Subject: Research quadcopter that can carry a sample box

Hello,

Our university flight laboratory needs a quadcopter for autonomous pick-up and delivery trials. It carries one box below it in a parallel gripper. We expect to order four a year.

The motor diagonal is 650 mm. The rotors must sweep inside our 1 m square launch pad, and the aircraft must fit a shelf 550 mm high. Take-off mass with a box must stay below 5 kg.

The boxes are 105 mm tall, 200 mm long and 100 to 160 mm wide, and weigh up to 0.7 kg. A technician sets the aircraft down over the box. The sides bear 100 N at most. The gripper should open or close fully within 12 s, and must keep hold if its power fails.

With a box on board we need eight minutes of hover, and full thrust of at least 1.8 times the weight. Flights are outdoors in dry weather, from grass. One skid may touch first; allow three times the loaded weight on it.

We already own the battery packs: six cells, 22.2 V, 5,500 mAh, 25 C, 134 x 60 x 43 mm, 740 g, with XT90-S anti-spark connectors. They must be changed without tools.

Our software runs on a computer board of 85 x 56 mm with four M2.5 holes at 58 x 49 mm. Its accelerator board sits on top, and the stack is 33 mm tall. It needs a forward camera (cased, 16 x 34 x 36 mm) and a downward one (19 mm square). The satellite antenna is 78 mm across, weighs 60 g and contains the compass; it should come down by hand for transport.

The safety pilot must be able to stop the rotors and the gripper by radio.

Regards,
Flight laboratory

## Design

## What the box and the pad ask for

I estimate 3.55 kg empty, so 4.25 kg with the box, or 41.7 N. Each rotor then carries 10.4 N in hover. Three times the weight on one skid is 125 N. The box is 105 mm tall and stands on the ground under the landed aircraft, so everything between the pads must stay above that height.

## Rotors on a 650 mm diagonal

Neighbouring motors stand 460 mm apart. I choose 381 mm propellers, which leave 79 mm between discs and sweep a square of 841 mm. Propellers of 432 mm would leave only 28 mm between tips and would pass beneath the tail antenna. Propellers of 305 mm need about 25% more hover power, because induced power goes with 1/diameter.

Ideal hover power is about 64 W a rotor. At an overall efficiency of 0.45 that makes 570 W, or 26 A. Using 80% of the pack gives 4.4 Ah / 26 A = 10 minutes. The small propellers would bring this to about eight, with no margin.

At 22 N thrust a rotor needs an estimated 0.55 N m. A 360 rpm/V motor gives 0.0265 N m per ampere, so 0.58 N m at 22 A before losses. A 330 rpm/V winding would give more torque, but turn too slowly for 1.8 times the weight. Four motors draw 88 A at peak. The pack can give 137 A and the XT90-S bears 90 A at peak, so the plug has almost nothing to spare at full thrust.

## Arms and centre frame

The arms are bought carbon tubes, 20 x 1. At the cross bolt just inside the socket's mouth, 22 N x 177.5 mm = 3.9 N m gives about 18 MPa on the drilled tube's section modulus of 214 mm³. Stiffness and vibration matter, not strength. Folding arms would pack smaller, but the shelf and pad don't ask for it and each hinge adds play. The arms are fixed.

Each tube is bonded and cross-bolted into a turned 6061 socket. Two square flanges on the socket lie flat between two 2 mm plates that are 31 mm apart, which sets the motor upright. The plates are laser-cut 6061. Carbon sheet of the same thickness would be about 40% lighter; aluminium takes pressed-in nuts and standoffs, and the mass limit allows it.

At the tip, the motor is bolted to a 4 mm aluminium plate. A printed two-part clamp holds the tube below it. The motor's thrust and heat therefore go into metal first.

## Stacking the height

From the ground up: pads at about 65 to 92 mm over the box range, screw tip at 122, gripper frame at 186.5, gearmotor top at 242, battery underside at 253 and lower plate at 306.5. The screw clears the box by 17 mm.

The computer stack is 33 mm tall and can't go in the 31 mm gap between the plates. It sits on a printed PETG deck on four 90 mm posts, with the front camera in a cradle beside it. The autopilot lies on foam on a hatch below. The antenna stands on an aluminium mast 150 mm behind the centre, away from the battery leads at the nose, because its compass dislikes current and magnetic steel.

## A gripper that holds without power

Jaws on a horizontal slide would be simple. But the pads' middles lie up to 112 mm below the frame, and with friction 0.2 a slide shorter than 2 x 0.2 x 112 = 45 mm would jam. I use parallelogram fingers on pins instead. One vertical screw lifts a nut carrier, whose slots turn both inner links together. Once both pads touch the box, the load on the nut is symmetrical, so it doesn't tip.

The links are 65 mm long. Between the mechanical stops the gap runs from 84 to 182 mm; the position sensor stops it at 87 and 180.

The gearmotor gives 0.18 N m at 100 rpm. On a Tr8 x 2 screw with friction 0.2 this makes 169 N at the nut. The driver limits the current to 0.25 A and so the nut to 141 N, because at 0.32 A and friction 0.1 the pads would press the widest box with about 100 N, all that its sides bear. Half of the 141 N on each lever gives 41 N a pad at the narrow end and 55 N fully open. Two pads at 41 N and friction 0.4 hold 33 N; the box weighs 6.9 N, or 14.5 N in a full-thrust climb. The thread's slope is 0.09, below the friction of 0.2 assumed here, so the grip stays when power fails. At friction 0.1 the thread alone would barely hold, and the worm gear behind it has to help. The sensor's 31 mm of nut travel takes 9.4 s at 3.3 mm/s.

The frame is 6 mm aluminium. On the widest box, 51 N x 108 mm from the pad and 70 N x 24 mm from the lever bend it with 7.2 N m at the bearing. Over the 28 mm of plate left beside the bore this is at most 43 MPa. The bell cranks are aluminium too, as they carry the full lever load. Outer links, jaws and brackets are printed nylon. A sealed 6901 ball bearing in the frame takes the screw's pull, so that the gearbox doesn't.

## Hanging it on the legs

Hangers from the battery tray would have to pass round the pack and would load a 1.5 mm sheet. The legs already run past the gripper, so the frame's cross arms are screwed to sleeves pinned and bonded on them. The pack then slides out rearward once two hook-and-loop straps are open.

The legs are 16 x 1 carbon, splayed 18.5 degrees for a track of 326 mm. With 125 N on one skid and no help from the gripper frame, 40 N acts across the leg at 296 mm from its bracket: 11.7 N m, or 70 MPa. The bracket's and stay's cross holes lie on the neutral axis of this bending. Foam sleeves on the skids soften contact with the ground.

## Making four a year

No piece earns a mould. Flat metal pieces are laser cut; sockets, posts and the coupling are turned. The odd-shaped nylon pieces are printed in powder, with round seats upright where it matters and pivot holes reamed or drilled afterwards. Carbon tubes come cut, with the arm and leg tubes cross-drilled. Motors, speed controllers, gearmotor, screw and most electronics are bought; the distribution board and the gripper's driver board are made for this aircraft.

## Wires and stopping

Motor and lamp leads run inside the arms. Each speed controller has its own 30 A fuse and keyed plug on a central board. The gripper's leads run down one leg. The radio's kill channel makes the autopilot cut the rotor signals and release a line that switches off the gripper's 12 V. The box stays held.

## Building and reaching things

Battery tray and nose go on the lower plate first, then the arms, then controllers and board while the frame is open, then the upper plate, legs, decks and mast. The gripper is built aside and screwed to the stays, then the battery is strapped in, and the propellers go on last. Later, once the decks are off, the hatch gives access to the power plugs, and the distribution board comes out through the same opening. A knurled nut below the tail rails frees the mast by hand, and the antenna's lead parts at a plug just behind the top deck, whose socket is glued under the deck's rear edge.

## Check against the request

Diagonal: met, 650 mm. Launch pad: met, 841 of 1,000 mm. Shelf: met, 473 of 550 mm. Take-off mass: 4.25 kg by estimate, to be weighed. Thrust: 1.8 times the weight by estimate, to be tested. It needs 82 x √1.8 = 110 turns a second, and at 22.2 V the motor reaches 133 unloaded, which leaves 22.2 x (1 - 110 / 133) = 3.8 V for resistance. The motors then draw 4 x 0.47 N m / 0.0265 N m per ampere = 71 A. With an estimated 0.1 ohm in each winding and its controller and 0.02 ohm in the pack, 18 x 0.1 + 71 x 0.02 = 3.2 V are lost. A 330 rpm/V winding would leave only 2.2 V, about a third too little. Below about 21.6 V the thrust falls short of 1.8 times. The autopilot lands only at 21 V, or about 21.5 V before the pack's own loss in hover, so the end of a flight misses this: the landing limit must be raised and the hover time worked out again. The torque would allow 88 / 41.7 = 2.1 times, but that needs 119 turns a second and so a fresh pack. At full throttle on a fresh 25.2 V pack the motors would draw at least 71 x (25.2 / 22.2)² = 91 A, so the autopilot limits the current to 88 A, below the plug's 90 A; to be tested. Hover: 10 minutes by estimate, to be tested.

Box widths: met, 87 to 180 mm for the 100 to 160 mm asked. Box length: met, as the legs stand 245 mm apart at the top of a 200 mm box. Grass: cleared up to 65 mm, where the jaws' lowest edge hangs. Box height: met on level ground, with 17 mm to spare. Side force: 51 N on the widest box at friction 0.2, and 78 N if the friction is only 0.1; to be tested. Gripper time: met, 9.4 of 12 s. Hold without power: by the friction of thread and worm, to be tested under vibration. Pack change: met, as straps and plug open by hand. Computer: met, on four M2.5 screws at 58 x 49 mm. Forward camera: met, in a cradle for 16 x 34 mm. Downward camera: mounted, but the open front jaw, about 10 degrees off its axis, and the skids' ends, about 30, reach into the view even of an ordinary lens. The laboratory has to say what view it needs, and the pod or lens must change to suit. Antenna removal: met, the mast comes off by hand and its lead parts at the plug behind the top deck. Without that plug the lead would have to be undone at the autopilot, below the decks. Radio stop: to be tested on the ground.

One-skid landing: missed where a skid's tip touches first, as the weak spots below say. Otherwise the leg tube has ample strength, with 70 MPa against the 400 MPa or so usual for such tubes; the printed bracket and skid joint are to be tested.

Weak spots remain. A landing on a skid's tip puts about 20 N m into a joint only 20 mm deep, and isn't covered. The leg needs a deeper socket there; its depth and the skid tube have to be worked out for this load and drop-tested. Neither this socket nor the stiffer arm tube named next is in the model below yet, and both must be before it is released. The arm's first bending mode is estimated at 83 to 98 Hz, while loaded hover is near 82 turns a second, so propellers must be balanced and this tested early. That is too close, and a miss: the arm needs a stiffer tube, its size to be worked out so that the mode stays clear of hover, at the cost of new sockets and mounts. The mode may then lie near the 110 to 119 turns a second of full thrust, so that is to be tested too. The gripper may rock at about 19 Hz with a box, so the autopilot's control has to be worked out for it, or the stays stiffened. A 160 mm box leaves only 10 mm a side when the aircraft is set down over it. The box hangs level with the skids, so it meets the ground with them, and a hard landing loads box and gripper too. That stays open: the force on jaws and stays has to be worked out, and if they can't bear it the gripper needs a lift that raises the box. The circuit boards aren't sealed against rain, which suits the dry weather asked for and no other.

design.py (build123d, millimetres) builds the pieces and their assembly, and ends with product, the parts list, where each made piece names the folder of its shop programs. Its other words: bodies: what moves as one, the first standing still; joins: how the copies of a body hold; joints: a tree, each at 0 in the pose drawn; stops: copies that meet at the end of a range; loops: pins that close a linkage; couples: gears, screws, belts and cables; cables: drawn only; order: each copy with the way it comes from, and how far; show: about six seconds of the product at work; along: threaded on before the wire is fixed; yearly: how many are made in a year; spec: the ratings, loads, sizes and flows of such a product; drives: what moves each axis; tools: tool points with their payload; balances: it walks, flies, swims or balances; unit: two parts of one bought reducer or screw. Part 1 of 4:

FILE: design.py
"""Research quadcopter, 650 mm, with a screw-driven parallel gripper between its legs. The nose is at -x."""

import math

from build123d import *


# ---------------------------------------------------------------- fastenings
M3_CLEAR = 3.4
M3_TAP_DRILL = 2.5
M25_CLEAR = 2.9
M4_CLEAR = 4.5
M4_TAP_DRILL = 3.3
HEAD_ROOM = 6.4  # counterbore for an M3 head
M3_SINK = 6.8  # countersink for ISO 10642
INSERT_D, INSERT_L = 4, 4  # M3 heat-set insert
LEAD_IN = 0.4
SLIP = 0.3  # play in a printed socket or slot
BOND = 0.2  # play in a printed socket that is bonded
TUBE_WALL = 1
M3_FITTED = 3.1  # a cross hole that clocks its tube

# ---------------------------------------------------------------- centre frame
ARM_Z = 324
MOTOR_R = 325
ARM_ANGLES = (45, 135, 225, 315)
PLATE_W, PLATE_GAP = 160, 31
FRAME_T, PLATE_T = 2, 1.5
PLATE_CORNER_R = 96  # centre to the cut corners
LOWER_Z = ARM_Z - PLATE_GAP / 2 - FRAME_T  # underside of the lower plate
FLOOR_Z = LOWER_Z + FRAME_T
ROOF_Z = FLOOR_Z + PLATE_GAP
UPPER_Z = ROOF_Z + FRAME_T  # top of the upper plate
GROMMET_HOLE, GROMMET_BORE, GROMMET_D, GROMMET_LIP, GROMMET_GROOVE = 16, 12, 20, 1.5, 2
HATCH_L, HATCH_W, OPENING = 84, 86, (74, 66, 10)  # the power plugs are reached, and the board comes out, through the upper plate
HATCH_Z = UPPER_Z + PLATE_T  # top of the hatch
CLINCH_HOLE = 4.2  # for M3 self-clinching nuts and standoffs
GROMMET_Y = 29  # wire ways through the hatch

# ---------------------------------------------------------------- arms
ARM_D = 20
SOCKET_START = 58
SOCKET_STEPS = ((23, 36), (28, 65), (25, 85), (27, 94))  # diameter, and where it ends; in one piece, with no folding joint
SOCKET_D, SOCKET_L = SOCKET_STEPS[0][0], SOCKET_STEPS[-1][1]
SOCKET_BORE, SOCKET_WAY, SOCKET_STOP = 20.15, 19, 40  # the tube's bonded seat, the wire way and the shoulder between them
SOCKET_FLATS, SOCKET_BOLT = 25.2, 89.5
FLANGE_D, FLANGE_W, FLANGE_T, FLANGE_PITCH = 44, 32, 7, 24  # two square flanges lie flat on the plates and set the motor upright
FLANGE_AT = (FLANGE_T / 2, SOCKET_STEPS[0][1] - FLANGE_T / 2)
FLANGE_THREAD, FLANGE_DRILL = 8, 11
ARM_START = SOCKET_START + SOCKET_STOP
ARM_L = 232
WRAP_T = 0.3
ARM_WRAP_L, BAND_L = 130, 15
MOUNT_BACK, MOUNT_FRONT, MOUNT_W = -18, 19, 30
MOUNT_TOP, MOUNT_BOTTOM, MOUNT_GAP = 15, -13, 0.8
MOUNT_NECK_D, MOUNT_NECK_L = 25, 9
MOUNT_BOSS_D, MOUNT_SCREW_X, MOUNT_SCREW_Y, MOUNT_SEAT_Z = 8.4, 14, 12.8, -10.5
MOTOR_PLATE_T, MOTOR_PLATE_BORE = 4, 11  # the motor is bolted to metal
MOUNT_ROOF_Z = MOUNT_TOP - MOTOR_PLATE_T
MOUNT_PEG_X, MOUNT_PEG_D = -8, 3  # clocks the mount on its tube
MOUNT_TUBE_END = ARM_START + ARM_L - MOTOR_R
MOUNT_LAND_X = MOUNT_TUBE_END + 2  # from here outward mount and cap meet, so that the screws can't pinch lamp or lens
MOUNT_WAY_W = 7  # way for the motor's leads
LAMP_X, LAMP_D, LAMP_T = 12.4, 16, 1.6
LENS_X, LENS_FLANGE_D, LENS_FLANGE_T, LENS_NECK_D, LENS_NECK_L = 15.5, 19, 1.5, 16, 2.15
LENS_D, LENS_RIM, LENS_DOME = 21, 2, 4.5

# ---------------------------------------------------------------- rotors: outrunner 4014, four M3 on a 25 circle; hub with 4 bore and two M3 at 12
MOTOR_D, MOTOR_H, MOTOR_BASE_D, MOTOR_BASE_T = 44.7, 36, 40, 4.5
MOTOR_PCD, MOTOR_SHAFT_D, MOTOR_SEAT_D = 25, 4, 18
CAN_Z, CAN_H, RETAINER_H = 7.5, 17, 2
CAN_BORE = 42.5
STATOR_D, STATOR_Z, STATOR_H, STATOR_BORE, TOOTH_W = 40, 9, 14, 14, 2
TEETH, POLES, AIR_GAP = 18, 24, 0.25  # narrow poles, whose flux the thin ring carries
COIL_R, COIL_L, COIL_W = 12, 6.3, 4.2  # where a coil begins on its tooth, its length and width
MOTOR_BEARING_D, MOTOR_BEARING_W, MOTOR_BEARING_Z = 9, 4, (2, 22)  # 684ZZ
PROP_D, PROP_HUB_D, PROP_HUB_T, PROP_PITCH = 381, 23, 3, 12
PROP_ANGLES = (26, 93, 26, 26)
AEROFOIL = ((0.5, 0), (-0.5, 0), (0.15, 0.65), (0.15, -0.35))  # nose, tail, back and belly, in chords and thicknesses
BLADE = (  # radius, chord, thickness, blade angle, height of the chord's middle
    (9.5, 13, 2.2, 0, 1.3), (16, 18, 2.2, 14, 3.5), (26, 27, 2.2, 23, 7), (42, 36, 2.2, 23, 9), (65, 38, 2, 19, 9.5),
    (95, 34, 1.8, 15, 10), (130, 27, 1.5, 12, 11), (160, 20, 1.2, 10, 12), (180, 13, 1, 9, 12.5), (PROP_D / 2, 5, 0.6, 9, 13))

# ---------------------------------------------------------------- landing gear
LEG_D, LEG_SPLAY, LEG_Y = 16, 18.5, 64  # LEG_Y: where the leg's axis leaves the lower plate
LEG_L, LEG_IN, LEG_BOLT = 330, 23.5, 9  # LEG_IN above that point, the cross bolt below it
LEG_WRAP_FROM, LEG_WRAP_L = 147.5, 138
LEG_TIES = (45, 100)  # hold the gearmotor's leads on the far leg
BRACKET_X, BRACKET_Y = 15.5, (50, 74)
BRACKET_POST_D, BRACKET_FLANGE, BRACKET_SOCKET_D, BRACKET_SOCKET_L, BRACKET_BOSS_W = 7.5, 3, 22, 17, 25
SKID_D, SKID_L = 10, 330
FOAM_D, FOAM_L, FOAM_START, FOAM_RINGS = 20, 128, 19, 8
SKID_CAP_D, SKID_CAP_L, SKID_CAP_END = 12.5, 13, 2
SOFT_BORE = 9.7  # sleeves and caps are stretched onto the skid
LEG_REACH = (LOWER_Z - FOAM_D / 2) / math.cos(math.radians(LEG_SPLAY))  # plate to skid axis, along the leg
LEG_END = LEG_REACH + LEG_IN - LEG_L  # above the skid's axis
TEE_L, TEE_SLEEVE_D, TEE_SOCKET_D, TEE_H, TEE_GAP, TEE_SLIT_L = 36, 16, 22, 26, 1, 11
TEE_EAR_X, TEE_EAR_Z, TEE_EAR_D, TEE_EAR_W = 13.5, 21.5, 8, 11
TEE_BOLT_Z, TEE_BOSS_W = 11, 20  # the bolt through the leg's foot, which keeps the skid from swivelling

# ---------------------------------------------------------------- battery
BATTERY_L, BATTERY_W, BATTERY_H, BATTERY_EDGE = 134, 60, 43, 3
TRAY_L, TRAY_W, TRAY_DROP, TRAY_BOLT = 102, 66, 5, (46, 12)
TRAY_Z = LOWER_Z - TRAY_DROP - PLATE_T
STRAP_X, STRAP_W, STRAP_T = 25, 20, 1.5
BATTERY_PAD = (76, 54, 4)
BALANCE_AT, BALANCE_SIZE = (78, -10, 295), (4, 20, 7.5)  # JST XH, 7 poles
BATTERY_Z = TRAY_Z - BATTERY_PAD[2] - BATTERY_H

# ---------------------------------------------------------------- nose
NOSE_Z = LOWER_Z - FRAME_T
NOSE_OUTLINE = ((-52, 19), (-78, 19), (-88, 33), (-146, 33), (-156, 13), (-187, 13))  # one side
NOSE_BOLTS = [(x, y) for x in (-58, -74) for y in (-12, 12)]
NOSE_GROMMET = (-93, -15)
POD_X, POD_L, POD_W, POD_H, POD_WALL, POD_BOLT_X = -169, 34, 24, 22, 2.3, 13.2
MICRO_CAMERA_W, MICRO_CAMERA_H, MICRO_CAMERA_Z, MICRO_LENS_D = 19, 12, -10, 12
MODULE_AT, MODULE_SIZE = (-124, -23), (32, 18, 13)
PLUG_AT, PLUG_TILT, PLUG_W, PLUG_T, PLUG_POLES = (-143, -23, 268), 42, 20, 10, 11  # XT90
LIVE_HALF_L, PIN_HALF_L, PLUG_NOSE, PLUG_PIN_D = 18, 12, 9, 4.5
BOARD_PLUG_AT = (-54, 0, FLOOR_Z + 20)  # a second pair, between power module and distribution board
AERIAL_AT, AERIAL_D, AERIAL_L = (-96, -41, 238), 4, 50
SPARE_AT, SPARE_SIZE = (-91, -45, 238), (8, 2.6, 12)

# ---------------------------------------------------------------- tail and mast
RAIL_D, RAIL_L, RAIL_Y, RAIL_START = 10, 120, 20, 50
RAIL_BLOCK_L, RAIL_BLOCK_W, RAIL_BOLT_X, RAIL_SLEEVE = 28, 54, 72, 15
SADDLE_X, SADDLE_L, SADDLE_UP, SADDLE_DOWN, SADDLE_BOSS = 138, 13, 7, 7, 10.5
TAIL_Z = ARM_Z + SADDLE_UP
TAIL_FROM, TAIL_TO, TAIL_W = 130, 172, 54
MAST_X, MAST_D, MAST_L, MAST_BOLTS = 150, 12, 87, (8, 68)
MAST_SOCKET_D, MAST_FLATS = 16, 15
FOOT_T, FOOT_H, FOOT_LUG_X, FOOT_SPIGOT_D, FOOT_POCKET, WAVE_WASHER_T = 7, 22, 13, 6, 2.8, 0.5
HEAD_L, HEAD_DISC_D, HEAD_DISC_T, HEAD_ROOF, HEAD_SCREW_Y = 29, 32, 3, 5, 12
FOOT_SPACER = 10  # puts the knurled nut below the rails, where fingers reach it
MAST_Z = TAIL_Z + FRAME_T + FOOT_T
PUCK_Z = MAST_Z + MAST_L + HEAD_ROOF
PUCK_D, PUCK_H = 78, 21

# ---------------------------------------------------------------- decks and electronics
POST_D, POST_L, POST_XY, POST_THREAD, POST_DRILL = 6, 90, 52.5, 8, 11
DECK_W, DECK_T, DECK_SINK = 124, 4, 2
DECK_Z = UPPER_Z + POST_L
MID_L, MID_W, MID_RISE, MID_POST = 70, 86, 30, (22, 38)
MID_Z = HATCH_Z + MID_RISE
STUD_L, POST_TIE_Z = 6, 408
BOARD_T = 1.6
# Sockets as length, width and height, and how far the plug stands out of each
XT30, MR30, JST_PH, JST_XH = (10.2, 5.2, 8, 8), (12, 5.2, 8, 8), (6, 4.5, 6, 2), (10, 5.8, 7, 3)
XT30_POLES, MR30_POLES, JST_PH_POLES, JST_XH_POLES, SHROUD = 5, 3.5, 2, 2.5, 0.8
INLINE = (12, 7, 9, 8)  # parts the antenna's lead just behind the top deck
ANTENNA_PLUG_AT = (DECK_W / 2 - INLINE[2], 0, DECK_Z - INLINE[1] / 2)  # its socket lies under the deck's rear edge
PDB_W, PDB_CORNER, PDB_PITCH, PDB_STANDOFF, BOARD_HOLE = 60, 10, 30.5, 6, 3.2  # 30.5 stack pattern
PDB_Z = LOWER_Z + PDB_STANDOFF
PDB_SOCKET_R, PDB_ESC_Y, PDB_AUX_Y, PDB_LAMP_Y = 25.5, 6, -3.5, -11  # its sockets, along and across each arm
PDB_AUX_ANGLES = (225, 315)  # the arms beside which the two regulators plug in
PDB_BATTERY_PAD = (0, 6)  # in the aircraft's x and y, plus at +y
PDB_CAPACITOR_R, PDB_CAPACITOR_H = 30.7, 10.5  # one in each corner
ESC_R, ESC_SIZE, ESC_SOCKET_Y = 42, (33, 17, 4.5), 5.3  # each lies across its arm's mouth
TAPE_PAD = (28, 14, 1)
AUTOPILOT_SIZE, AUTOPILOT_PAD = (84, 44, 13), (70, 36, 3)
RADIO_AT, RADIO_SIZE, RADIO_PAD = (5, -57), (61, 32, 20), (56, 14, 4)
RADIO_PAD_Y, SMA_D, SMA_L, SMA_Z = -62, 6.4, 9, 7
RECEIVER_AT, RECEIVER_SIZE = (56, -6), (20, 42, 13)
REGULATOR_AT, REGULATOR_SIZE = (17, -18), (30, 17, 9)
DRIVER_AT, DRIVER_L, DRIVER_W, DRIVER_HOLE, DRIVER_RISE = (2, 11), 54, 34, (23, 13), 5
DRIVER_Z = MID_Z + PLATE_T + DRIVER_RISE
DRIVER_TERMINAL_X, DRIVER_HEADER_Y = 21, -13
PI_AT, PI_HOLE, PI_RISE, HAT_RISE = (13, 0), (29, 24.5), 5, 25  # four M2.5 at 58 x 49
PI_L, PI_W, HAT_L = 85, 56, 65
PORT_L, ETHERNET_Y, ETHERNET_Z, USB_Y, USB_Z = 19, 17.5, 7, (-19, -1), (4, 12)
USB_SHELL, USB_GRIP = (9, 12, 4.5), (13, 15, 7)  # USB type A
RJ45_SHELL, RJ45_GRIP = (13, 11.7, 8.2), (14, 13, 10)
HEADER_POWER_X, HEADER_SERIAL_X, HEADER_SOCKET_Y, HEADER_SOCKET_Z = 9, -19, -24, 21  # two sockets in the stacking header's side
PI_Z = DECK_Z + DECK_T + PI_RISE
HAT_Z = PI_Z + BOARD_T + HAT_RISE
CAMERA_AT, CAMERA_SIZE, CAMERA_SCREWS, CAMERA_SCREW_Z = (-51.5, -42.5), (16, 34, 36), (-10, 10), 6
CRADLE_WALL, CRADLE_H = 1.8, 12

# ---------------------------------------------------------------- gripper
BAR_L, BAR_W, BAR_T, BAR_Z = 218, 16, 6, 186.5
BAR_ROOT_W, BAR_TAPER_X, BAR_BORE = 28, 62, 22  # it widens toward the screw, where the grip bends it most
CROSS_W, CROSS_END = 10, 86  # its cross arms reach the stays on the legs
SEAT_Z = BAR_Z + BAR_T
SEAT_FROM, SEAT_TO, SEAT_W, SEAT_FOOT, SEAT_FLOOR, SEAT_H, SEAT_ROOF = -18.5, 31, 51, 4, 4, 24.5, 3.5
SEAT_BOLTS = [(x, y) for x in (-14, 26) for y in (-21.5, 21.5)]
STAY_T, STAY_W, STAY_FROM, STAY_BOLT = 11, 18, 73, (4.5, 80)
STAY_RING_D, STAY_RING_AT, STAY_RING_L = 20, 127.5, 19
STAY_PIN_AT = STAY_RING_AT + STAY_RING_L / 2
HANGER_SCREWS, HANGER_PEG_X, HANGER_PEG_HOLE = (64.5, 96), 71.5, 4  # fix each finger bracket under the bar
PIVOT_X, PIVOT_Z, LINK_PITCH = 66.5, 158, 27
LINK_L, LINK_W, LINK_T, LINK_SPLAY = 65, 12, 5, 5
FORK_W, FORK_GAP = 11.8, 5.5
PIN_D, PIN_L, PIN_HOLE = 4, 12, 4.03
PIN_EYE = 4.1  # where a link turns on the pin
LEVER_X, LEVER_Z, LEVER_TIP, CRANK_FILLET = 40.5, 12.5, 10, 12  # the crank's lever, from its pivot
MAGNET_R, MAGNET_D, MAGNET_T, MAGNET_HOLE = 12, 4, 2, 4.1  # in the crank's lever
SENSOR_AT, SENSOR_SIZE, SENSOR_SINK = (-11.5, 1.5), (7, 3, 13), 2  # reads that magnet through the rear bracket's far cheek
NUT_UP, NUT_DOWN = 9, 24
CARRIER_H, CARRIER_L, CARRIER_HUB_D, CARRIER_SLOT, CARRIER_FORK_X = 12, 72, 24, (23.5, 30.5), 17.5
CARRIER_SINK = 1.8  # its bolts' heads stay clear of the coupling while the forks spring against the frame
CARRIER_Z = PIVOT_Z + LEVER_Z
JAW_FACE, JAW_PLATE_T, JAW_PAD, JAW_PAD_Z = -13.7, 4.5, (86, 20, 1.5), -18  # from the jaw's inner pin
SCREW_D, SCREW_L, SCREW_LEAD, SCREW_TOP, SCREW_FLAT = 8, 80, 2, 202, 7.4  # Tr8 x 2
NUT_FLANGE_D, NUT_FLANGE_T, NUT_BARREL_D, NUT_L, NUT_PCD = 22, 3.5, 10.2, 15, 16
BEARING_BORE, BEARING_D, BEARING_W, BEARING_Z = 12, 24, 6, 188.5  # 6901-2RS
BEARING_SEAT_D = BEARING_D - 0.02
COUPLING_D, COUPLING_L, COUPLING_Z, COUPLING_SHOULDER_D = 17, 25, 186, 15
COUPLING_SET_Z = (13, 21)
CIRCLIP_T, CIRCLIP_GROOVE_D, CIRCLIP_GROOVE_W = 1, 11.5, 1.1  # DIN 471 12
GEARBOX_Z = SEAT_Z + SEAT_H
GEARBOX_L, GEARBOX_W, GEARBOX_H, GEARBOX_END = 46, 32, 21.5, 14.5
GEARBOX_HOLES = [(x, y) for x in (-8, 25) for y in (-9, 9)]  # four M3 at 33 x 18
GEARBOX_SHAFT_D, GEARBOX_SHAFT_L, GEARBOX_FLAT = 6, 14, 5.5
GEARMOTOR_D, GEARMOTOR_L, GEARMOTOR_Y, GEARMOTOR_RISE = 24.4, 31, -3.8, 12.5

UP = (Align.CENTER, Align.CENTER, Align.MIN)
DOWN = (Align.CENTER, Align.CENTER, Align.MAX)
ALONG_X, ALONG_Y = (0, 90, 0), (90, 0, 0)


def turned(x, y, angle):
    a = math.radians(angle)
    return x * math.cos(a) - y * math.sin(a), x * math.sin(a) + y * math.cos(a)


def corners(x, y):
    return [(x, y), (-x, y), (-x, -y), (x, -y)]


def finger_angle(lift):
    """Degrees that the links lean outward when the nut is lifted so far."""
    lever = math.hypot(LEVER_X, LEVER_Z)
    return LINK_SPLAY + math.degrees(math.asin(LEVER_Z / lever) - math.asin((LEVER_Z + lift) / lever))


LINK_END = turned(0, -LINK_L, LINK_SPLAY)
FLANGE_SCREWS = [turned(SOCKET_START + z, side * FLANGE_PITCH / 2, a) for a in ARM_ANGLES for z in FLANGE_AT for side in (-1, 1)]
FLANGE_HOLES = [(x, y, z) for z in FLANGE_AT for x, y in corners(PLATE_GAP / 2, FLANGE_PITCH / 2)]  # on the socket
BRACKET_BOLTS = [(x, side * y) for side in (-1, 1) for y in BRACKET_Y for x in (-BRACKET_X, BRACKET_X)]
FRAME_BOLTS = BRACKET_BOLTS + [(RAIL_BOLT_X, -RAIL_Y), (RAIL_BOLT_X, RAIL_Y)]
PDB_POSTS = [turned(x, y, 45) for x, y in corners(PDB_PITCH / 2, PDB_PITCH / 2)]
POSTS = corners(POST_XY, POST_XY)
MOTOR_HOLES = [turned(MOTOR_PCD / 2, 0, a) for a in ARM_ANGLES]
MOUNT_SCREWS = corners(MOUNT_SCREW_X, MOUNT_SCREW_Y)
PROP_HOLES = [(-PROP_PITCH / 2, 0), (PROP_PITCH / 2, 0)]
NUT_HOLES = [turned(NUT_PCD / 2, 0, a) for a in ARM_ANGLES]
DRIVER_BOLTS = [(DRIVER_AT[0] + x, DRIVER_AT[1] + y) for x, y in corners(*DRIVER_HOLE)]
PI_BOLTS = [(PI_AT[0] + x, PI_AT[1] + y) for x, y in corners(*PI_HOLE)]
POD_BOLTS = [(POD_X - POD_BOLT_X, 0), (POD_X + POD_BOLT_X, 0)]
CAMERA_BOLTS = [(CAMERA_AT[0] - CAMERA_SIZE[0] / 2 - CRADLE_WALL, CAMERA_AT[1] + y, DECK_T + CAMERA_SCREW_Z) for y in CAMERA_SCREWS]
SADDLE_BOLTS = [(SADDLE_X, -RAIL_Y), (SADDLE_X, RAIL_Y)]
HANGER_BOLTS = [(side * x, 0) for side in (1, -1) for x in HANGER_SCREWS]
HANGER_PEGS = [(HANGER_PEG_X, 0), (-HANGER_PEG_X, 0)]
MAGNET_AT = turned(-MAGNET_R, 0, -math.degrees(math.atan2(LEVER_Z, LEVER_X)))


def chamfered_way(d, length):
    """What is cut away for a hole along z, about the origin, with a lead-in at both mouths."""
    r, end = d / 2, length / 2
    with BuildPart(mode=Mode.PRIVATE) as way:
        with BuildSketch(Plane.XZ):
            Polygon((0, -end), (r + LEAD_IN, -end), (r, LEAD_IN - end), (r, end - LEAD_IN), (r + LEAD_IN, end), (0, end), align=None)
        revolve(axis=Axis.Z)
    return way.part


# ================================================================ plates
def centre_outline():
    cut = PLATE_CORNER_R * math.sqrt(2) - PLATE_W / 2
    with BuildSketch(mode=Mode.PRIVATE) as outline:
        Polygon(*[turned(PLATE_W / 2, y, a) for a in (0, 90, 180, 270) for y in (-cut, cut)], align=None)
        fillet(outline.vertices(), 3)
        with Locations(*corners(34, 69), *corners(69, 34)):
            Circle(7, mode=Mode.SUBTRACT)  # lightening
    return outline.sketch


def make_lower_plate():
    notch = BRACKET_SOCKET_D + 1
    with BuildPart() as plate:
        extrude(centre_outline(), amount=FRAME_T)
        with BuildSketch():
            with Locations((0, PLATE_W / 2), (0, -PLATE_W / 2)):
                SlotCenterToCenter(PLATE_W - 2 * (LEG_Y - 1.5), notch, rotation=90)  # for the leg sockets
            Circle(11)  # cooling air
            with PolarLocations(34, 4):
                RectangleRounded(12, 16, 4)
            with Locations((62, 0)):
                RectangleRounded(22, 26, 4)
            with Locations((-63, 0)):
                SlotOverall(24, 12)
            with PolarLocations(SOCKET_START + sum(FLANGE_AT) / 2, 4, ARM_ANGLES[0]):
                RectangleRounded(18, 18, 5)
        extrude(amount=FRAME_T, mode=Mode.SUBTRACT)
        with Locations(*FLANGE_SCREWS, *FRAME_BOLTS, *corners(*TRAY_BOLT), *NOSE_BOLTS):
            Hole(M3_CLEAR / 2)
        with Locations(*PDB_POSTS):
            Hole(CLINCH_HOLE / 2)
    return plate.part


def make_upper_plate():
    with BuildPart() as plate:
        extrude(centre_outline(), amount=FRAME_T)
        with BuildSketch():
            RectangleRounded(*OPENING)
            SlotCenterToCenter(2 * GROMMET_Y, GROMMET_D + 2, rotation=90)  # room for the hatch's grommets
            with Locations((-61, 0)):
                RectangleRounded(22, 40, 6)  # fingers reach the board's plug here
        extrude(amount=FRAME_T, mode=Mode.SUBTRACT)
        with Locations(*FLANGE_SCREWS, *FRAME_BOLTS, *POSTS):
            Hole(M3_CLEAR / 2)
        with Locations(*corners(*MID_POST)):
            Hole(CLINCH_HOLE / 2)
    return plate.part


def make_hatch():
    """Closes the upper plate and carries the autopilot; the middle deck's standoffs hold it down."""
    with BuildPart() as hatch:
        with BuildSketch():
            RectangleRounded(HATCH_L, HATCH_W, 8)
            with GridLocations(22, 0, 3, 1):
                RectangleRounded(14, 22, 4, mode=Mode.SUBTRACT)
        extrude(amount=PLATE_T)
        with Locations((0, GROMMET_Y), (0, -GROMMET_Y)):
            Hole(GROMMET_HOLE / 2)
        with Locations(*corners(*MID_POST)):
            Hole(M3_CLEAR / 2)
    return hatch.part


def make_battery_tray():
    with BuildPart() as tray:
        with BuildSketch() as plan:
            Rectangle(TRAY_L, TRAY_W)
            with Locations(*corners(STRAP_X, TRAY_W / 2 + 2)):
                Rectangle(STRAP_W + 5, TRAY_W - BATTERY_W + 4, mode=Mode.SUBTRACT)  # the straps lie in these
            fillet(plan.vertices(), 1.45)
            with GridLocations(24, 0, 3, 1):
                SlotOverall(40, 14, rotation=90, mode=Mode.SUBTRACT)
        extrude(amount=PLATE_T)
        with Locations(*corners(*TRAY_BOLT)):
            Hole(M3_CLEAR / 2)
    return tray.part


def make_nose_plate():
    with BuildPart() as plate:
        with BuildSketch() as plan:
            Polygon(*NOSE_OUTLINE, *[(x, -y) for x, y in reversed(NOSE_OUTLINE)], align=None)
            fillet(plan.vertices(), 3)
            with Locations(NOSE_GROMMET):
                Circle(GROMMET_HOLE / 2, mode=Mode.SUBTRACT)
            with Locations((-118, 12)):
                RectangleRounded(44, 24, 6, mode=Mode.SUBTRACT)
            with Locations((-68, 0)):
                SlotOverall(22, 10, mode=Mode.SUBTRACT)
            with Locations((POD_X, 0)):
                Circle(5, mode=Mode.SUBTRACT)  # the camera's lead
        extrude(amount=FRAME_T)
        with Locations(*NOSE_BOLTS, *POD_BOLTS):
            Hole(M3_CLEAR / 2)
    return plate.part


def make_tail_plate():
    with BuildPart() as plate:
        with BuildSketch():
            with Locations(((TAIL_FROM + TAIL_TO) / 2, 0)):
                RectangleRounded(TAIL_TO - TAIL_FROM, TAIL_W, 4)
        extrude(amount=FRAME_T)
        with Locations(*SADDLE_BOLTS):
            Hole(M3_CLEAR / 2)
        with Locations((MAST_X, 0)):
            Hole(FOOT_SPIGOT_D / 2)
        with Locations((MAST_X + FOOT_LUG_X, 0)):
            Hole(M4_CLEAR / 2)
    return plate.part


def make_middle_deck():
    with BuildPart() as deck:
        with BuildSketch() as plan:
            Rectangle(MID_L, MID_W)
            with Locations((0, MID_W / 2), (0, -MID_W / 2)):
                Rectangle(26, 30, mode=Mode.SUBTRACT)  # wire ways
            fillet(plan.vertices(), 3)
            with Locations(DRIVER_AT):
                RectangleRounded(30, 16, 5, mode=Mode.SUBTRACT)
        extrude(amount=PLATE_T)
        with Locations(*corners(*MID_POST), *DRIVER_BOLTS):
            Hole(M3_CLEAR / 2)
    return deck.part


def make_top_deck():
    length, width, _ = CAMERA_SIZE
    with BuildPart() as deck:
        with BuildSketch():
            RectangleRounded(DECK_W, DECK_W, 3)
            with Locations((8, -44), (8, 44)):
                SlotOverall(56, 12, mode=Mode.SUBTRACT)  # wire ways
            with Locations(PI_AT):
                RectangleRounded(40, 32, 6, mode=Mode.SUBTRACT)  # air for the computer
        extrude(amount=DECK_T)
        with BuildSketch(Plane.XY.offset(DECK_T)):
            with Locations(*PI_BOLTS):
                Circle(3.2)
        extrude(amount=PI_RISE)
        with BuildSketch(Plane.XY.offset(DECK_T)):
            with Locations((CAMERA_AT[0] + SLIP, CAMERA_AT[1])):  # the camera lies against the front wall
                RectangleRounded(length + 2 * (CRADLE_WALL + SLIP), width + 2 * (CRADLE_WALL + SLIP), 2.5)
                RectangleRounded(length + 2 * SLIP, width + 2 * SLIP, 1, mode=Mode.SUBTRACT)
        extrude(amount=CRADLE_H)
        with Locations(*[(x, y, DECK_T) for x, y in POSTS]):
            Cylinder(HEAD_ROOM / 2, DECK_SINK, align=DOWN, mode=Mode.SUBTRACT)
        with Locations(*POSTS):
            Hole(M3_CLEAR / 2)
        with Locations(*CAMERA_BOLTS):
            Cylinder(M3_CLEAR / 2, 3 * CRADLE_WALL, rotation=ALONG_X, mode=Mode.SUBTRACT)
        with Locations(*PI_BOLTS):
            Hole(M25_CLEAR / 2)
    return deck.part


def make_deck_post():
    with BuildPart() as post:
        Cylinder(POST_D / 2, POST_L, align=UP)
        chamfer(post.edges().filter_by(GeomType.CIRCLE), 0.3)
        for end in (Plane.XY, Plane((0, 0, POST_L), z_dir=(0, 0, -1))):
            with Locations(end):
                Cylinder(1.5, POST_THREAD, align=UP, mode=Mode.SUBTRACT)
                Cylinder(M3_TAP_DRILL / 2, POST_DRILL, align=UP, mode=Mode.SUBTRACT)
    return post.part


# ================================================================ tubes
TUBES = {  # diameter, length, cross holes from its first end
    "arm": (ARM_D, ARM_L, (SOCKET_BOLT - SOCKET_STOP, MOTOR_R + MOUNT_PEG_X - ARM_START)),
    "leg": (LEG_D, LEG_L, (LEG_L - LEG_IN - STAY_PIN_AT, LEG_L - LEG_IN - LEG_BOLT)),
    "rail": (RAIL_D, RAIL_L, (RAIL_BOLT_X - RAIL_START, SADDLE_X - RAIL_START)),
    "mast": (MAST_D, MAST_L, MAST_BOLTS),
}


def drilled_tube(d, length, holes, hole_d=M3_CLEAR):
    with BuildPart() as tube:
        with BuildSketch():
            Circle(d / 2)
            Circle(d / 2 - TUBE_WALL, mode=Mode.SUBTRACT)
        extrude(amount=length)
        with Locations(*[(0, 0, z) for z in holes]):
            Cylinder(hole_d / 2, 2 * d, rotation=ALONG_X, mode=Mode.SUBTRACT)
    return tube.part


def make_arm_tube():
    return drilled_tube(*TUBES["arm"], M3_FITTED)


def make_leg_tube():
    with BuildPart() as tube:
        add(drilled_tube(*TUBES["leg"], M3_FITTED))
        with Locations((0, 0, TEE_BOLT_Z - LEG_END)):
            Cylinder(M3_FITTED / 2, 2 * LEG_D, rotation=ALONG_Y, mode=Mode.SUBTRACT)
    return tube.part


def make_skid_tube():
    return make_sleeve(SKID_D, SKID_D - 2 * TUBE_WALL, SKID_L)


def make_tail_rail():
    return drilled_tube(*TUBES["rail"])


def make_mast():
    return drilled_tube(*TUBES["mast"])


# ================================================================ arms
def socket_outline():
    """(radius, z) of the socket's outside beyond its flanges, from the inner end."""
    (_, z0), (d1, z1), (d2, z2), (d3, z3) = SOCKET_STEPS
    c = 0.5
    return [(d1 / 2, z0), (d1 / 2, z1 - (d1 - d2) / 2), (d2 / 2, z1), (d2 / 2, z2), (d3 / 2, z2 + (d3 - d2) / 2), (d3 / 2, z3 - c), (d3 / 2 - c, z3)]


def make_arm_socket():
    """The arm's axis is z; the flats toward +x and -x lie on the plates."""
    seat, way, flange, root = SOCKET_BORE / 2, SOCKET_WAY / 2, FLANGE_D / 2, SOCKET_STEPS[0][1]
    with BuildPart() as socket:
        with BuildSketch(Plane.XZ):
            Polygon((flange, 0), (flange, FLANGE_T), (SOCKET_D / 2, FLANGE_T), (SOCKET_D / 2, root - FLANGE_T), (flange, root - FLANGE_T), (flange, root),
                    *socket_outline(), (seat + LEAD_IN, SOCKET_L), (seat, SOCKET_L - LEAD_IN), (seat, SOCKET_STOP), (way, SOCKET_STOP),
                    (way, LEAD_IN), (way + LEAD_IN, 0), align=None)
        revolve(axis=Axis.Z)
        Box(PLATE_GAP, FLANGE_W, SOCKET_L, align=UP, mode=Mode.INTERSECT)
        with Locations(*[(side * (SOCKET_FLATS / 2 + 2), 0, SOCKET_STEPS[2][1]) for side in (-1, 1)]):
            Box(4, 20, SOCKET_L, align=UP, mode=Mode.SUBTRACT)  # seats for the cross bolt and its nut
        with Locations((0, 0, SOCKET_BOLT)):
            Cylinder(M3_FITTED / 2, 2 * SOCKET_FLATS, rotation=ALONG_X, mode=Mode.SUBTRACT)
        with Locations(*[Plane(mouth, z_dir=(-mouth[0], 0, 0)) for mouth in FLANGE_HOLES]):
            Cylinder(1.5, FLANGE_THREAD, align=UP, mode=Mode.SUBTRACT)
            Cylinder(M3_TAP_DRILL / 2, FLANGE_DRILL, align=UP, mode=Mode.SUBTRACT)
    return socket.part


def mount_outline():
    with BuildSketch(mode=Mode.PRIVATE) as outline:
        with Locations(((MOUNT_BACK + MOUNT_FRONT) / 2, 0)):
            RectangleRounded(MOUNT_FRONT - MOUNT_BACK, MOUNT_W, 3)
        with Locations(*MOUNT_SCREWS):
            Circle(MOUNT_BOSS_D / 2)
    return outline.sketch


def mount_shell():
    """The motor mount before it is split. The tube's axis is x, the motor's is z."""
    neck, flange = MOUNT_BACK - MOUNT_NECK_L, LENS_X + LENS_FLANGE_T
    with BuildPart(mode=Mode.PRIVATE) as shell:
        with BuildSketch(Plane.XY.offset(MOUNT_BOTTOM)):
            add(mount_outline())
        extrude(amount=MOUNT_ROOF_Z - MOUNT_BOTTOM)
        with BuildSketch(Plane.YZ.offset(neck)):
            Circle(MOUNT_NECK_D / 2)
        extrude(amount=MOUNT_NECK_L + 1)
        with Locations((MOUNT_BACK - SLIP, 0, MOUNT_ROOF_Z)):
            Box(4, MOUNT_W, MOTOR_PLATE_T, align=(Align.MIN, Align.CENTER, Align.MIN), mode=Mode.SUBTRACT)  # room for the motor plate
        with BuildSketch(Plane.XZ):
            RectangleRounded(9, 9, 3)  # raised pad on each side
        extrude(amount=MOUNT_W / 2 + 1, both=True)
        with BuildSketch():
            Polygon((neck, 0), (MOUNT_FRONT, 0), (MOUNT_FRONT, LENS_NECK_D / 2 + 0.2), (flange + 0.2, LENS_NECK_D / 2 + 0.2),
                    (flange + 0.2, LENS_FLANGE_D / 2 + 0.2), (LENS_X - 0.2, LENS_FLANGE_D / 2 + 0.2), (LENS_X - 0.2, 6.5),
                    (LAMP_X + LAMP_T + 0.2, 6.5), (LAMP_X + LAMP_T + 0.2, LAMP_D / 2 + 0.2), (LAMP_X - 0.2, LAMP_D / 2 + 0.2), (LAMP_X - 0.2, 7),
                    (MOUNT_TUBE_END, 7), (MOUNT_TUBE_END, ARM_D / 2), (neck + LEAD_IN, ARM_D / 2), (neck, ARM_D / 2 + LEAD_IN), align=None)
        revolve(axis=Axis.X, mode=Mode.SUBTRACT)
        with Locations(*MOUNT_SCREWS):
            Hole(M3_CLEAR / 2)
        with Locations((MOUNT_LAND_X, 0)):
            Box(MOUNT_LAND_X - neck, 2 * MOUNT_W, MOUNT_GAP, align=(Align.MAX, Align.CENTER, Align.CENTER), mode=Mode.SUBTRACT)  # the clamp's gap
    return shell.part


def make_motor_mount():
    with BuildPart() as mount:
        add(mount_shell())
        split(bisect_by=Plane.XY)
        with Locations(*MOTOR_HOLES):
            Hole(HEAD_ROOM / 2)  # the motor screws' heads lie in these, and place the plate
        with BuildSketch(Plane.XZ):
            Polygon((MOUNT_TUBE_END - 2, 3), (MOUNT_TUBE_END + 4, 3), (LAMP_X - 1.4, 9), (LENS_X - 1.5, MOUNT_ROOF_Z), (MOUNT_TUBE_END - 2, MOUNT_ROOF_Z), align=None)
        extrude(amount=MOUNT_WAY_W / 2, both=True, mode=Mode.SUBTRACT)
    return mount.part


def make_motor_plate():
    """Takes the motor's screws and its heat, and is the nut for the mount's screws."""
    with BuildPart() as plate:
        with BuildSketch():
            add(mount_outline())
            Circle(MOTOR_PLATE_BORE / 2, mode=Mode.SUBTRACT)
            Rectangle(MOUNT_FRONT, MOUNT_WAY_W, align=(Align.MIN, Align.CENTER), mode=Mode.SUBTRACT)
        extrude(amount=MOTOR_PLATE_T)
        with Locations(*MOTOR_HOLES):
            Hole(M3_CLEAR / 2)
        with Locations(*MOUNT_SCREWS):
            Hole(1.5)
    return plate.part


def make_mount_cap():
    with BuildPart() as cap:
        add(mount_shell())
        split(bisect_by=Plane.XY, keep=Keep.BOTTOM)
        with Locations(*[(x, y, MOUNT_SEAT_Z) for x, y in MOUNT_SCREWS]):
            Box(MOUNT_BOSS_D + 2, MOUNT_BOSS_D + 0.2, 4, align=DOWN, mode=Mode.SUBTRACT)  # seats for the flanged heads
        with Locations((MOUNT_PEG_X, 0, -ARM_D / 2 - 1)):
            Cylinder(MOUNT_PEG_D / 2, 3, align=UP)
    return cap.part


def make_lamp_lens():
    shoulder = LENS_FLANGE_T + LENS_NECK_L
    rim = shoulder + LENS_RIM
    with BuildPart() as lens:
        with BuildSketch(Plane.XZ):
            with BuildLine():
                Polyline((0, rim + LENS_DOME), (0, 0), (LENS_FLANGE_D / 2, 0), (LENS_FLANGE_D / 2, LENS_FLANGE_T), (LENS_NECK_D / 2, LENS_FLANGE_T),
                         (LENS_NECK_D / 2, shoulder), (LENS_D / 2, shoulder), (LENS_D / 2, rim))
                TangentArc((0, rim + LENS_DOME), (LENS_D / 2, rim), tangent=(1, 0))
            make_face()
        revolve(axis=Axis.Z)
    return lens.part


# ================================================================ landing gear
LEG_TILT = Rot(LEG_SPLAY, 0, 0)


def make_leg_bracket():
    """Origin: where the leg's axis leaves the lower plate. It stands between the plates."""
    posts = [(x, y - LEG_Y) for x in (-BRACKET_X, BRACKET_X) for y in BRACKET_Y]
    middle = (0, sum(BRACKET_Y) / 2 - LEG_Y)
    span = BRACKET_Y[1] - BRACKET_Y[0]
    with BuildPart() as bracket:
        with Locations(LEG_TILT * Pos(0, 0, -BRACKET_SOCKET_L)):
            Cylinder(BRACKET_SOCKET_D / 2, BRACKET_SOCKET_L + LEG_IN + 8, align=UP)
        split(bisect_by=Plane.XY.offset(FRAME_T + PLATE_GAP - 1), keep=Keep.BOTTOM)
        with BuildSketch(Plane.XY.offset(FRAME_T), Plane.XY.offset(FRAME_T + PLATE_GAP - BRACKET_FLANGE)):
            with Locations(middle):
                RectangleRounded(2 * BRACKET_X + 8.5, span + 8.5, 4.25)
        extrude(amount=BRACKET_FLANGE)
        with BuildSketch(Plane.XY.offset(FRAME_T)):
            with Locations(*posts):
                Circle(BRACKET_POST_D / 2)
            with Locations((-BRACKET_X, middle[1]), (BRACKET_X, middle[1])):
                Rectangle(2, span)
        extrude(amount=PLATE_GAP)
        with Locations(LEG_TILT * Pos(0, 0, -LEG_BOLT)):
            Cylinder(4, BRACKET_BOSS_W, rotation=ALONG_X)
            Cylinder(M3_CLEAR / 2, BRACKET_BOSS_W, rotation=ALONG_X, mode=Mode.SUBTRACT)
        with Locations(LEG_TILT * Pos(0, 0, -BRACKET_SOCKET_L)):
            Cylinder((LEG_D + SLIP) / 2, BRACKET_SOCKET_L + LEG_IN, align=UP, mode=Mode.SUBTRACT)
            Cone(LEG_D / 2 + 0.8, LEG_D / 2, 0.8, align=UP, mode=Mode.SUBTRACT)
        with Locations(*posts):
            Hole(M3_CLEAR / 2)
    return bracket.part


def make_skid_tee():
    """Origin on the skid's axis, which is x; the leg's is z. The skid is bonded in; the leg is bolted through, and clamped at the socket's mouth."""
    ears, socket = [(-TEE_EAR_X, 0, TEE_EAR_Z), (TEE_EAR_X, 0, TEE_EAR_Z)], TEE_SOCKET_D / 2
    with BuildPart() as tee:
        Cylinder(TEE_SLEEVE_D / 2, TEE_L, rotation=ALONG_X)
        with BuildSketch(Plane.XZ):
            Polygon((0, -3), (6, -3), (socket, 4), (socket, TEE_H - 0.5), (socket - 0.5, TEE_H), (0, TEE_H), align=None)
        revolve(axis=Axis.Z)
        with BuildSketch(Plane.XZ):
            with Locations((0, TEE_EAR_Z)):
                SlotCenterToCenter(2 * TEE_EAR_X, TEE_EAR_D)
        extrude(amount=TEE_EAR_W / 2, both=True)
        for way in (-1, 1):
            with Locations(*[(x, way * TEE_EAR_W / 2, z) for x, _, z in ears]):
                Cylinder(3.6, 10, rotation=(-90 * way, 0, 0), align=UP, mode=Mode.SUBTRACT)  # spot faces
            with Locations((0, way * TEE_BOSS_W / 2, TEE_BOLT_Z)):
                Cylinder(5.5, 10, rotation=(-90 * way, 0, 0), align=UP, mode=Mode.SUBTRACT)
        add(chamfered_way(SKID_D + BOND, TEE_L), rotation=ALONG_X, mode=Mode.SUBTRACT)
        with Locations((0, 0, LEG_END)):
            Cylinder(LEG_D / 2, TEE_H, align=UP, mode=Mode.SUBTRACT)
        with Locations((0, 0, TEE_H)):
            Cone(LEG_D / 2, LEG_D / 2 + 0.6, 0.6, align=DOWN, mode=Mode.SUBTRACT)
            Box(2 * TEE_L, TEE_GAP, TEE_SLIT_L, align=DOWN, mode=Mode.SUBTRACT)
        with Locations(*ears):
            Cylinder(M3_CLEAR / 2, TEE_BOSS_W, rotation=ALONG_Y, mode=Mode.SUBTRACT)
        with Locations((0, 0, TEE_BOLT_Z)):
            Cylinder(M3_FITTED / 2, TEE_BOSS_W, rotation=ALONG_Y, mode=Mode.SUBTRACT)
    return tee.part


# ================================================================ nose and tail
def make_camera_pod():
    """Hangs from z = 0."""
    room = POD_W - 2 * POD_WALL
    with BuildPart() as pod:
        with BuildSketch():
            RectangleRounded(POD_L, POD_W, 2)
        extrude(amount=-POD_H)
        with BuildSketch():
            RectangleRounded(room + 0.6, room, 1)
        extrude(amount=POD_WALL - POD_H, mode=Mode.SUBTRACT)
        Hole(MICRO_LENS_D / 2 + 1)
        with Locations((-POD_BOLT_X, 0), (POD_BOLT_X, 0)):
            Cylinder(INSERT_D / 2, INSERT_L, align=DOWN, mode=Mode.SUBTRACT)
            Cylinder(M3_CLEAR / 2, 2 * INSERT_L, align=DOWN, mode=Mode.SUBTRACT)
        with Locations((0, 0, MICRO_CAMERA_Z)):
            Cylinder(1.2, POD_W, rotation=ALONG_Y, mode=Mode.SUBTRACT)
    return pod.part


def make_rail_block():
    """Origin at its front face, midway between the rails."""
    with BuildPart() as block:
        with BuildSketch(Plane.YZ):
            RectangleRounded(RAIL_BLOCK_W, PLATE_GAP, 2)
            RectangleRounded(2 * RAIL_Y - RAIL_D - 5, PLATE_GAP - 5, 4, mode=Mode.SUBTRACT)
        extrude(amount=RAIL_BLOCK_L)
        with Locations((RAIL_BLOCK_L / 2, -RAIL_Y), (RAIL_BLOCK_L / 2, RAIL_Y)):
            add(chamfered_way(RAIL_D + SLIP, RAIL_BLOCK_L), rotation=ALONG_X, mode=Mode.SUBTRACT)
        with Locations(*[(8, 0, side * (PLATE_GAP + RAIL_SLEEVE) / 2) for side in (-1, 1)]):
            Box(16, RAIL_BLOCK_W, PLATE_GAP, mode=Mode.SUBTRACT)  # only the rails' sleeves reach forward
        with Locations((RAIL_BOLT_X - RAIL_START, -RAIL_Y), (RAIL_BOLT_X - RAIL_START, RAIL_Y)):
            Hole(M3_CLEAR / 2)
    return block.part


def make_rail_saddle():
    with BuildPart() as saddle:
        with BuildSketch(Plane.YZ):
            with Locations((0, (SADDLE_UP - SADDLE_DOWN) / 2)):
                RectangleRounded(RAIL_BLOCK_W, SADDLE_UP + SADDLE_DOWN, 3)
            with Locations((0, -SADDLE_DOWN)):
                RectangleRounded(2 * RAIL_Y - RAIL_D - 5, 2 * SADDLE_DOWN + 4, 4, mode=Mode.SUBTRACT)
        extrude(amount=SADDLE_L / 2, both=True)
        with Locations((0, -RAIL_Y), (0, RAIL_Y)):
            add(chamfered_way(RAIL_D + SLIP, SADDLE_L), rotation=ALONG_X, mode=Mode.SUBTRACT)
        with Locations((0, -RAIL_Y, -SADDLE_BOSS), (0, RAIL_Y, -SADDLE_BOSS)):
            Cylinder(4, SADDLE_BOSS - SADDLE_DOWN, align=UP)
        with Locations((0, -RAIL_Y), (0, RAIL_Y)):
            Hole(M3_CLEAR / 2)
    return saddle.part


def cross_bolt_way():
    """A hole along x through a mast socket, with a spot face at each end."""
    with BuildPart(mode=Mode.PRIVATE) as way:
        Cylinder(M3_CLEAR / 2, MAST_SOCKET_D, rotation=ALONG_X)
        with Locations((-MAST_FLATS / 2 - 0.5, 0), (MAST_FLATS / 2 + 0.5, 0)):
            Cylinder(3.4, 1, rotation=ALONG_X)
    return way.part


def make_mast_foot():
    with BuildPart() as foot:
        with BuildSketch():
            Circle(MAST_SOCKET_D / 2 + 1.5)
            with Locations((FOOT_LUG_X / 2, 0)):
                SlotCenterToCenter(FOOT_LUG_X, 15)
        extrude(amount=FOOT_T)
        Cylinder(MAST_SOCKET_D / 2, FOOT_H, align=UP)
        Cylinder((FOOT_SPIGOT_D - SLIP) / 2, FRAME_T, align=DOWN)
        with Locations((0, 0, FOOT_T + MAST_BOLTS[0])):
            add(cross_bolt_way(), mode=Mode.SUBTRACT)
        with Locations((0, 0, FOOT_T)):
            Cylinder((MAST_D + SLIP) / 2, FOOT_H, align=UP, mode=Mode.SUBTRACT)
        with Locations((0, 0, FOOT_H)):
            Cone(MAST_D / 2, MAST_D / 2 + 0.6, 0.6, align=DOWN, mode=Mode.SUBTRACT)
        with BuildSketch(Plane.XY.offset(FOOT_T)):
            with Locations((FOOT_LUG_X, 0)):
                RegularPolygon(3.65, 6, major_radius=False)  # keeps the M4 bolt from turning
        extrude(amount=-FOOT_POCKET, mode=Mode.SUBTRACT)
        with Locations((FOOT_LUG_X, 0)):
            Hole(M4_CLEAR / 2)
    return foot.part

def make_mast_head():
    """Hangs from z = 0, the antenna's underside."""
    with BuildPart() as head:
        Cylinder(HEAD_DISC_D / 2, HEAD_DISC_T, align=DOWN)
        Cylinder(MAST_SOCKET_D / 2, HEAD_L, align=DOWN)
        with Locations((0, 0, MAST_BOLTS[1] - MAST_L - HEAD_ROOF)):
            add(cross_bolt_way(), mode=Mode.SUBTRACT)
        with Locations((0, 0, -HEAD_ROOF)):
            Cylinder((MAST_D + SLIP) / 2, HEAD_L, align=DOWN, mode=Mode.SUBTRACT)
        with Locations((0, 0, -HEAD_L)):
            Cone(MAST_D / 2 + 0.6, MAST_D / 2, 0.6, align=UP, mode=Mode.SUBTRACT)
        with Locations((0, -HEAD_SCREW_Y), (0, HEAD_SCREW_Y)):
            Hole(M3_CLEAR / 2)
    return head.part


# ================================================================ pads
def pad(length, width, thickness):
    with BuildPart() as sheet:
        with BuildSketch():
            RectangleRounded(length, width, 1.5)
        extrude(amount=thickness)
    return sheet.part


def make_tape_pad():
    return pad(*TAPE_PAD)


def make_autopilot_pad():
    return pad(*AUTOPILOT_PAD)


def make_radio_pad():
    return pad(*RADIO_PAD)


def make_battery_pad():
    return pad(*BATTERY_PAD)


def make_jaw_pad():
    return pad(*JAW_PAD)


# ================================================================ circuit boards
def make_distribution_board():
    with BuildPart() as board:
        with BuildSketch():
            RectangleRounded(PDB_W, PDB_W, PDB_CORNER)
        extrude(amount=BOARD_T)
        with GridLocations(PDB_PITCH, PDB_PITCH, 2, 2):
            Hole(BOARD_HOLE / 2)
        with Locations(*[turned(PDB_BATTERY_PAD[0], side * PDB_BATTERY_PAD[1], -45) for side in (-1, 1)]):
            Hole(2.2)  # for the battery leads
        with Locations(*[turned(PDB_SOCKET_R, PDB_ESC_Y + side * XT30_POLES / 2, a - 45) for a in ARM_ANGLES for side in (-1, 1)]):
            Hole(0.9)  # for the XT30 sockets' pins
    return board.part


def make_gripper_driver():
    with BuildPart() as board:
        with BuildSketch():
            RectangleRounded(DRIVER_L, DRIVER_W, 2)
        extrude(amount=BOARD_T)
        with Locations(*corners(*DRIVER_HOLE)):
            Hole(BOARD_HOLE / 2)
    return board.part


# ================================================================ gripper
FRAME_PINS = [(x, PIVOT_Z - BAR_Z) for x in (PIVOT_X, PIVOT_X + LINK_PITCH)]
CRANK_PINS = [(0, 0), LINK_END, (-LEVER_X, LEVER_Z)]
LINK_PINS = [(0, 0), (0, -LINK_L)]
JAW_PINS = [(0, 0), (LINK_PITCH, 0)]


def fork_mouth(z, inward):
    """What is cut away along x for the lead-in of a fork whose mouth is at z."""
    gap, depth = FORK_GAP / 2, 2 * LEAD_IN
    with BuildPart(mode=Mode.PRIVATE) as mouth:
        with BuildSketch(Plane.YZ):
            Polygon((-gap - depth, z), (gap + depth, z), (gap, z + inward * depth), (-gap, z + inward * depth), align=None)
        extrude(amount=BAR_L / 2, both=True)
    return mouth.part


def make_gripper_frame():
    """A cross of aluminium plate. Origin on the screw's axis, in the underside."""
    tip, root, seat, pad_x = BAR_W / 2, BAR_ROOT_W / 2, SEAT_W / 2 + 0.5, STAY_W / 2
    cross = [(CROSS_W / 2, seat), (CROSS_W / 2, STAY_FROM - 8), (pad_x, STAY_FROM), (pad_x, CROSS_END)]
    side = [(BAR_L / 2, tip), (BAR_TAPER_X, tip), (SEAT_TO, root), (SEAT_TO, seat), *cross, *[(-x, y) for x, y in reversed(cross)],
            (SEAT_FROM, seat), (SEAT_FROM, root + 2), (-BAR_TAPER_X, tip), (-BAR_L / 2, tip)]
    with BuildPart() as frame:
        with BuildSketch() as plan:
            Polygon(*side, *[(x, -y) for x, y in reversed(side)], align=None)
            fillet(plan.vertices(), 3)
        extrude(amount=BAR_T)
        Hole(BAR_BORE / 2)
        with Locations((0, 0, BEARING_Z - BAR_Z)):
            Cylinder(BEARING_SEAT_D / 2, BAR_T, align=UP, mode=Mode.SUBTRACT)
        with Locations((0, 0, BAR_T)):
            Cone(BEARING_SEAT_D / 2, BEARING_SEAT_D / 2 + LEAD_IN, LEAD_IN, align=DOWN, mode=Mode.SUBTRACT)
        with Locations(*SEAT_BOLTS):
            Hole(M3_CLEAR / 2)
        with Locations(*corners(*STAY_BOLT)):
            Hole(1.5)
        with Locations(*HANGER_PEGS):
            Hole(HANGER_PEG_HOLE / 2)
        with Locations(*[(x, y, BAR_T) for x, y in HANGER_BOLTS]):
            CounterSinkHole(M3_CLEAR / 2, M3_SINK / 2, counter_sink_angle=90)
    return frame.part


def make_finger_bracket():
    """Hangs under the frame's end at +x, and has the frame's origin."""
    drop, half = PIVOT_Z - BAR_Z, LINK_W / 2 + 0.5
    inner, outer = PIVOT_X - half, PIVOT_X + LINK_PITCH + half
    with BuildPart() as bracket:
        with BuildSketch(Plane.XZ) as outline:
            with BuildLine():
                Polyline((inner - 4, 0), (inner - 4, -1), (inner, -4), (inner, drop - half), (outer, drop - half), (outer + 1, -4), (outer + 5, -1), (outer + 5, 0), close=True)
            make_face()
            fillet(outline.vertices().group_by(Axis.Y)[0], 3)
            with BuildSketch(mode=Mode.SUBTRACT) as window:
                with Locations((PIVOT_X + LINK_PITCH / 2, drop)):
                    Rectangle(12, -drop - 2, align=(Align.CENTER, Align.MIN))
                fillet(window.vertices().group_by(Axis.Y)[-1], 5.5)
                fillet(window.vertices().group_by(Axis.Y)[0], 2)
        extrude(amount=FORK_W / 2, both=True)
        with BuildSketch(Plane.XZ):
            Polygon((inner - 5, -9), (inner - 5, drop - 10), (outer + 5, drop - 10), (outer + 5, drop + 11), (PIVOT_X + LINK_PITCH / 2, drop + 11), align=None)
        extrude(amount=FORK_GAP / 2, both=True, mode=Mode.SUBTRACT)
        add(fork_mouth(drop - half, 1), mode=Mode.SUBTRACT)
        with Locations((HANGER_PEG_X, 0)):
            Cylinder((HANGER_PEG_HOLE - BOND) / 2, 3, align=UP)
        chamfer(bracket.edges().group_by(Axis.Z)[-1], LEAD_IN)
        with Locations(*[(x, 0) for x in HANGER_SCREWS]):
            Cylinder(INSERT_D / 2, INSERT_L, align=DOWN, mode=Mode.SUBTRACT)
            Cylinder(M3_CLEAR / 2, 2 * INSERT_L, align=DOWN, mode=Mode.SUBTRACT)
        with Locations(*[(x, 0, z) for x, z in FRAME_PINS]):
            add(chamfered_way(PIN_HOLE, FORK_W), rotation=ALONG_Y, mode=Mode.SUBTRACT)
    return bracket.part


def make_sensor_bracket():
    """The rear finger bracket: its far cheek has an ear with a pocket for the position sensor."""
    x, z = PIVOT_X + SENSOR_AT[0], PIVOT_Z - BAR_Z + SENSOR_AT[1]
    length, _, height = SENSOR_SIZE
    with BuildPart() as bracket:
        add(make_finger_bracket())
        with BuildSketch(Plane.XZ.offset(-FORK_W / 2)):
            with Locations((x + 1.5, z)):
                RectangleRounded(length + 6, height + 3, 2)
        extrude(amount=(FORK_W - FORK_GAP) / 2)
        with Locations((x, FORK_W / 2, z)):
            Box(length + BOND, 2 * SENSOR_SINK, height + BOND, mode=Mode.SUBTRACT)
    return bracket.part


def make_motor_seat():
    with BuildPart() as seat:
        with BuildSketch(Plane.YZ.offset(SEAT_FROM)):
            with BuildLine():
                Polyline((0, 0), (SEAT_W / 2, 0), (SEAT_W / 2, SEAT_FOOT), (17, SEAT_FOOT), (14, SEAT_H), (0, SEAT_H), close=True)
            make_face()
            mirror(about=Plane.YZ)
            with BuildSketch(mode=Mode.SUBTRACT):
                with Locations((0, SEAT_FLOOR)):
                    Ellipse(11.5, 14.5)  # the tunnel, through which a key reaches the set screws
                    Rectangle(SEAT_W, SEAT_H, align=(Align.CENTER, Align.MIN), mode=Mode.INTERSECT)
        extrude(amount=SEAT_TO - SEAT_FROM)
        Cylinder((BEARING_D + SLIP) / 2, BEARING_Z + BEARING_W - SEAT_Z, align=UP, mode=Mode.SUBTRACT)  # the bearing is its pilot
        Cone(BEARING_D / 2 + 0.6, BEARING_D / 2, 0.6, align=UP, mode=Mode.SUBTRACT)
        Cylinder(10.5, SEAT_H - SEAT_ROOF, align=UP, mode=Mode.SUBTRACT)
        Hole(5.5)
        with Locations(*GEARBOX_HOLES):
            Hole(M3_CLEAR / 2)
            Cylinder(HEAD_ROOM / 2, SEAT_H - SEAT_ROOF, align=UP, mode=Mode.SUBTRACT)
        with Locations(*SEAT_BOLTS):
            Hole(M3_CLEAR / 2)
    return seat.part


def make_gripper_stay():
    """A sleeve that is pinned and bonded on the leg at +y, with a lug for the frame's cross arm. Origin as the frame's."""
    ring = Pos(0, LEG_Y, LOWER_Z - BAR_Z) * LEG_TILT * Pos(0, 0, -STAY_PIN_AT)
    with BuildPart() as stay:
        with BuildSketch(Plane.YZ):
            Polygon((STAY_FROM, 0), (STAY_FROM, -STAY_T), (CROSS_END, -STAY_T), (ring.position.Y, -STAY_T - 5), (ring.position.Y - 6, 0), align=None)
        extrude(amount=STAY_W / 2, both=True)
        with Locations(ring):
            Cylinder(STAY_RING_D / 2, STAY_RING_L)
            Cylinder((LEG_D + BOND) / 2, 3 * STAY_RING_L, mode=Mode.SUBTRACT)
            add(chamfered_way(LEG_D + BOND, STAY_RING_L), mode=Mode.SUBTRACT)
            Cylinder(M3_FITTED / 2, 2 * STAY_RING_D, rotation=ALONG_X, mode=Mode.SUBTRACT)
        with Locations((-STAY_BOLT[0], STAY_BOLT[1]), STAY_BOLT):
            Hole(M3_CLEAR / 2)
    return stay.part
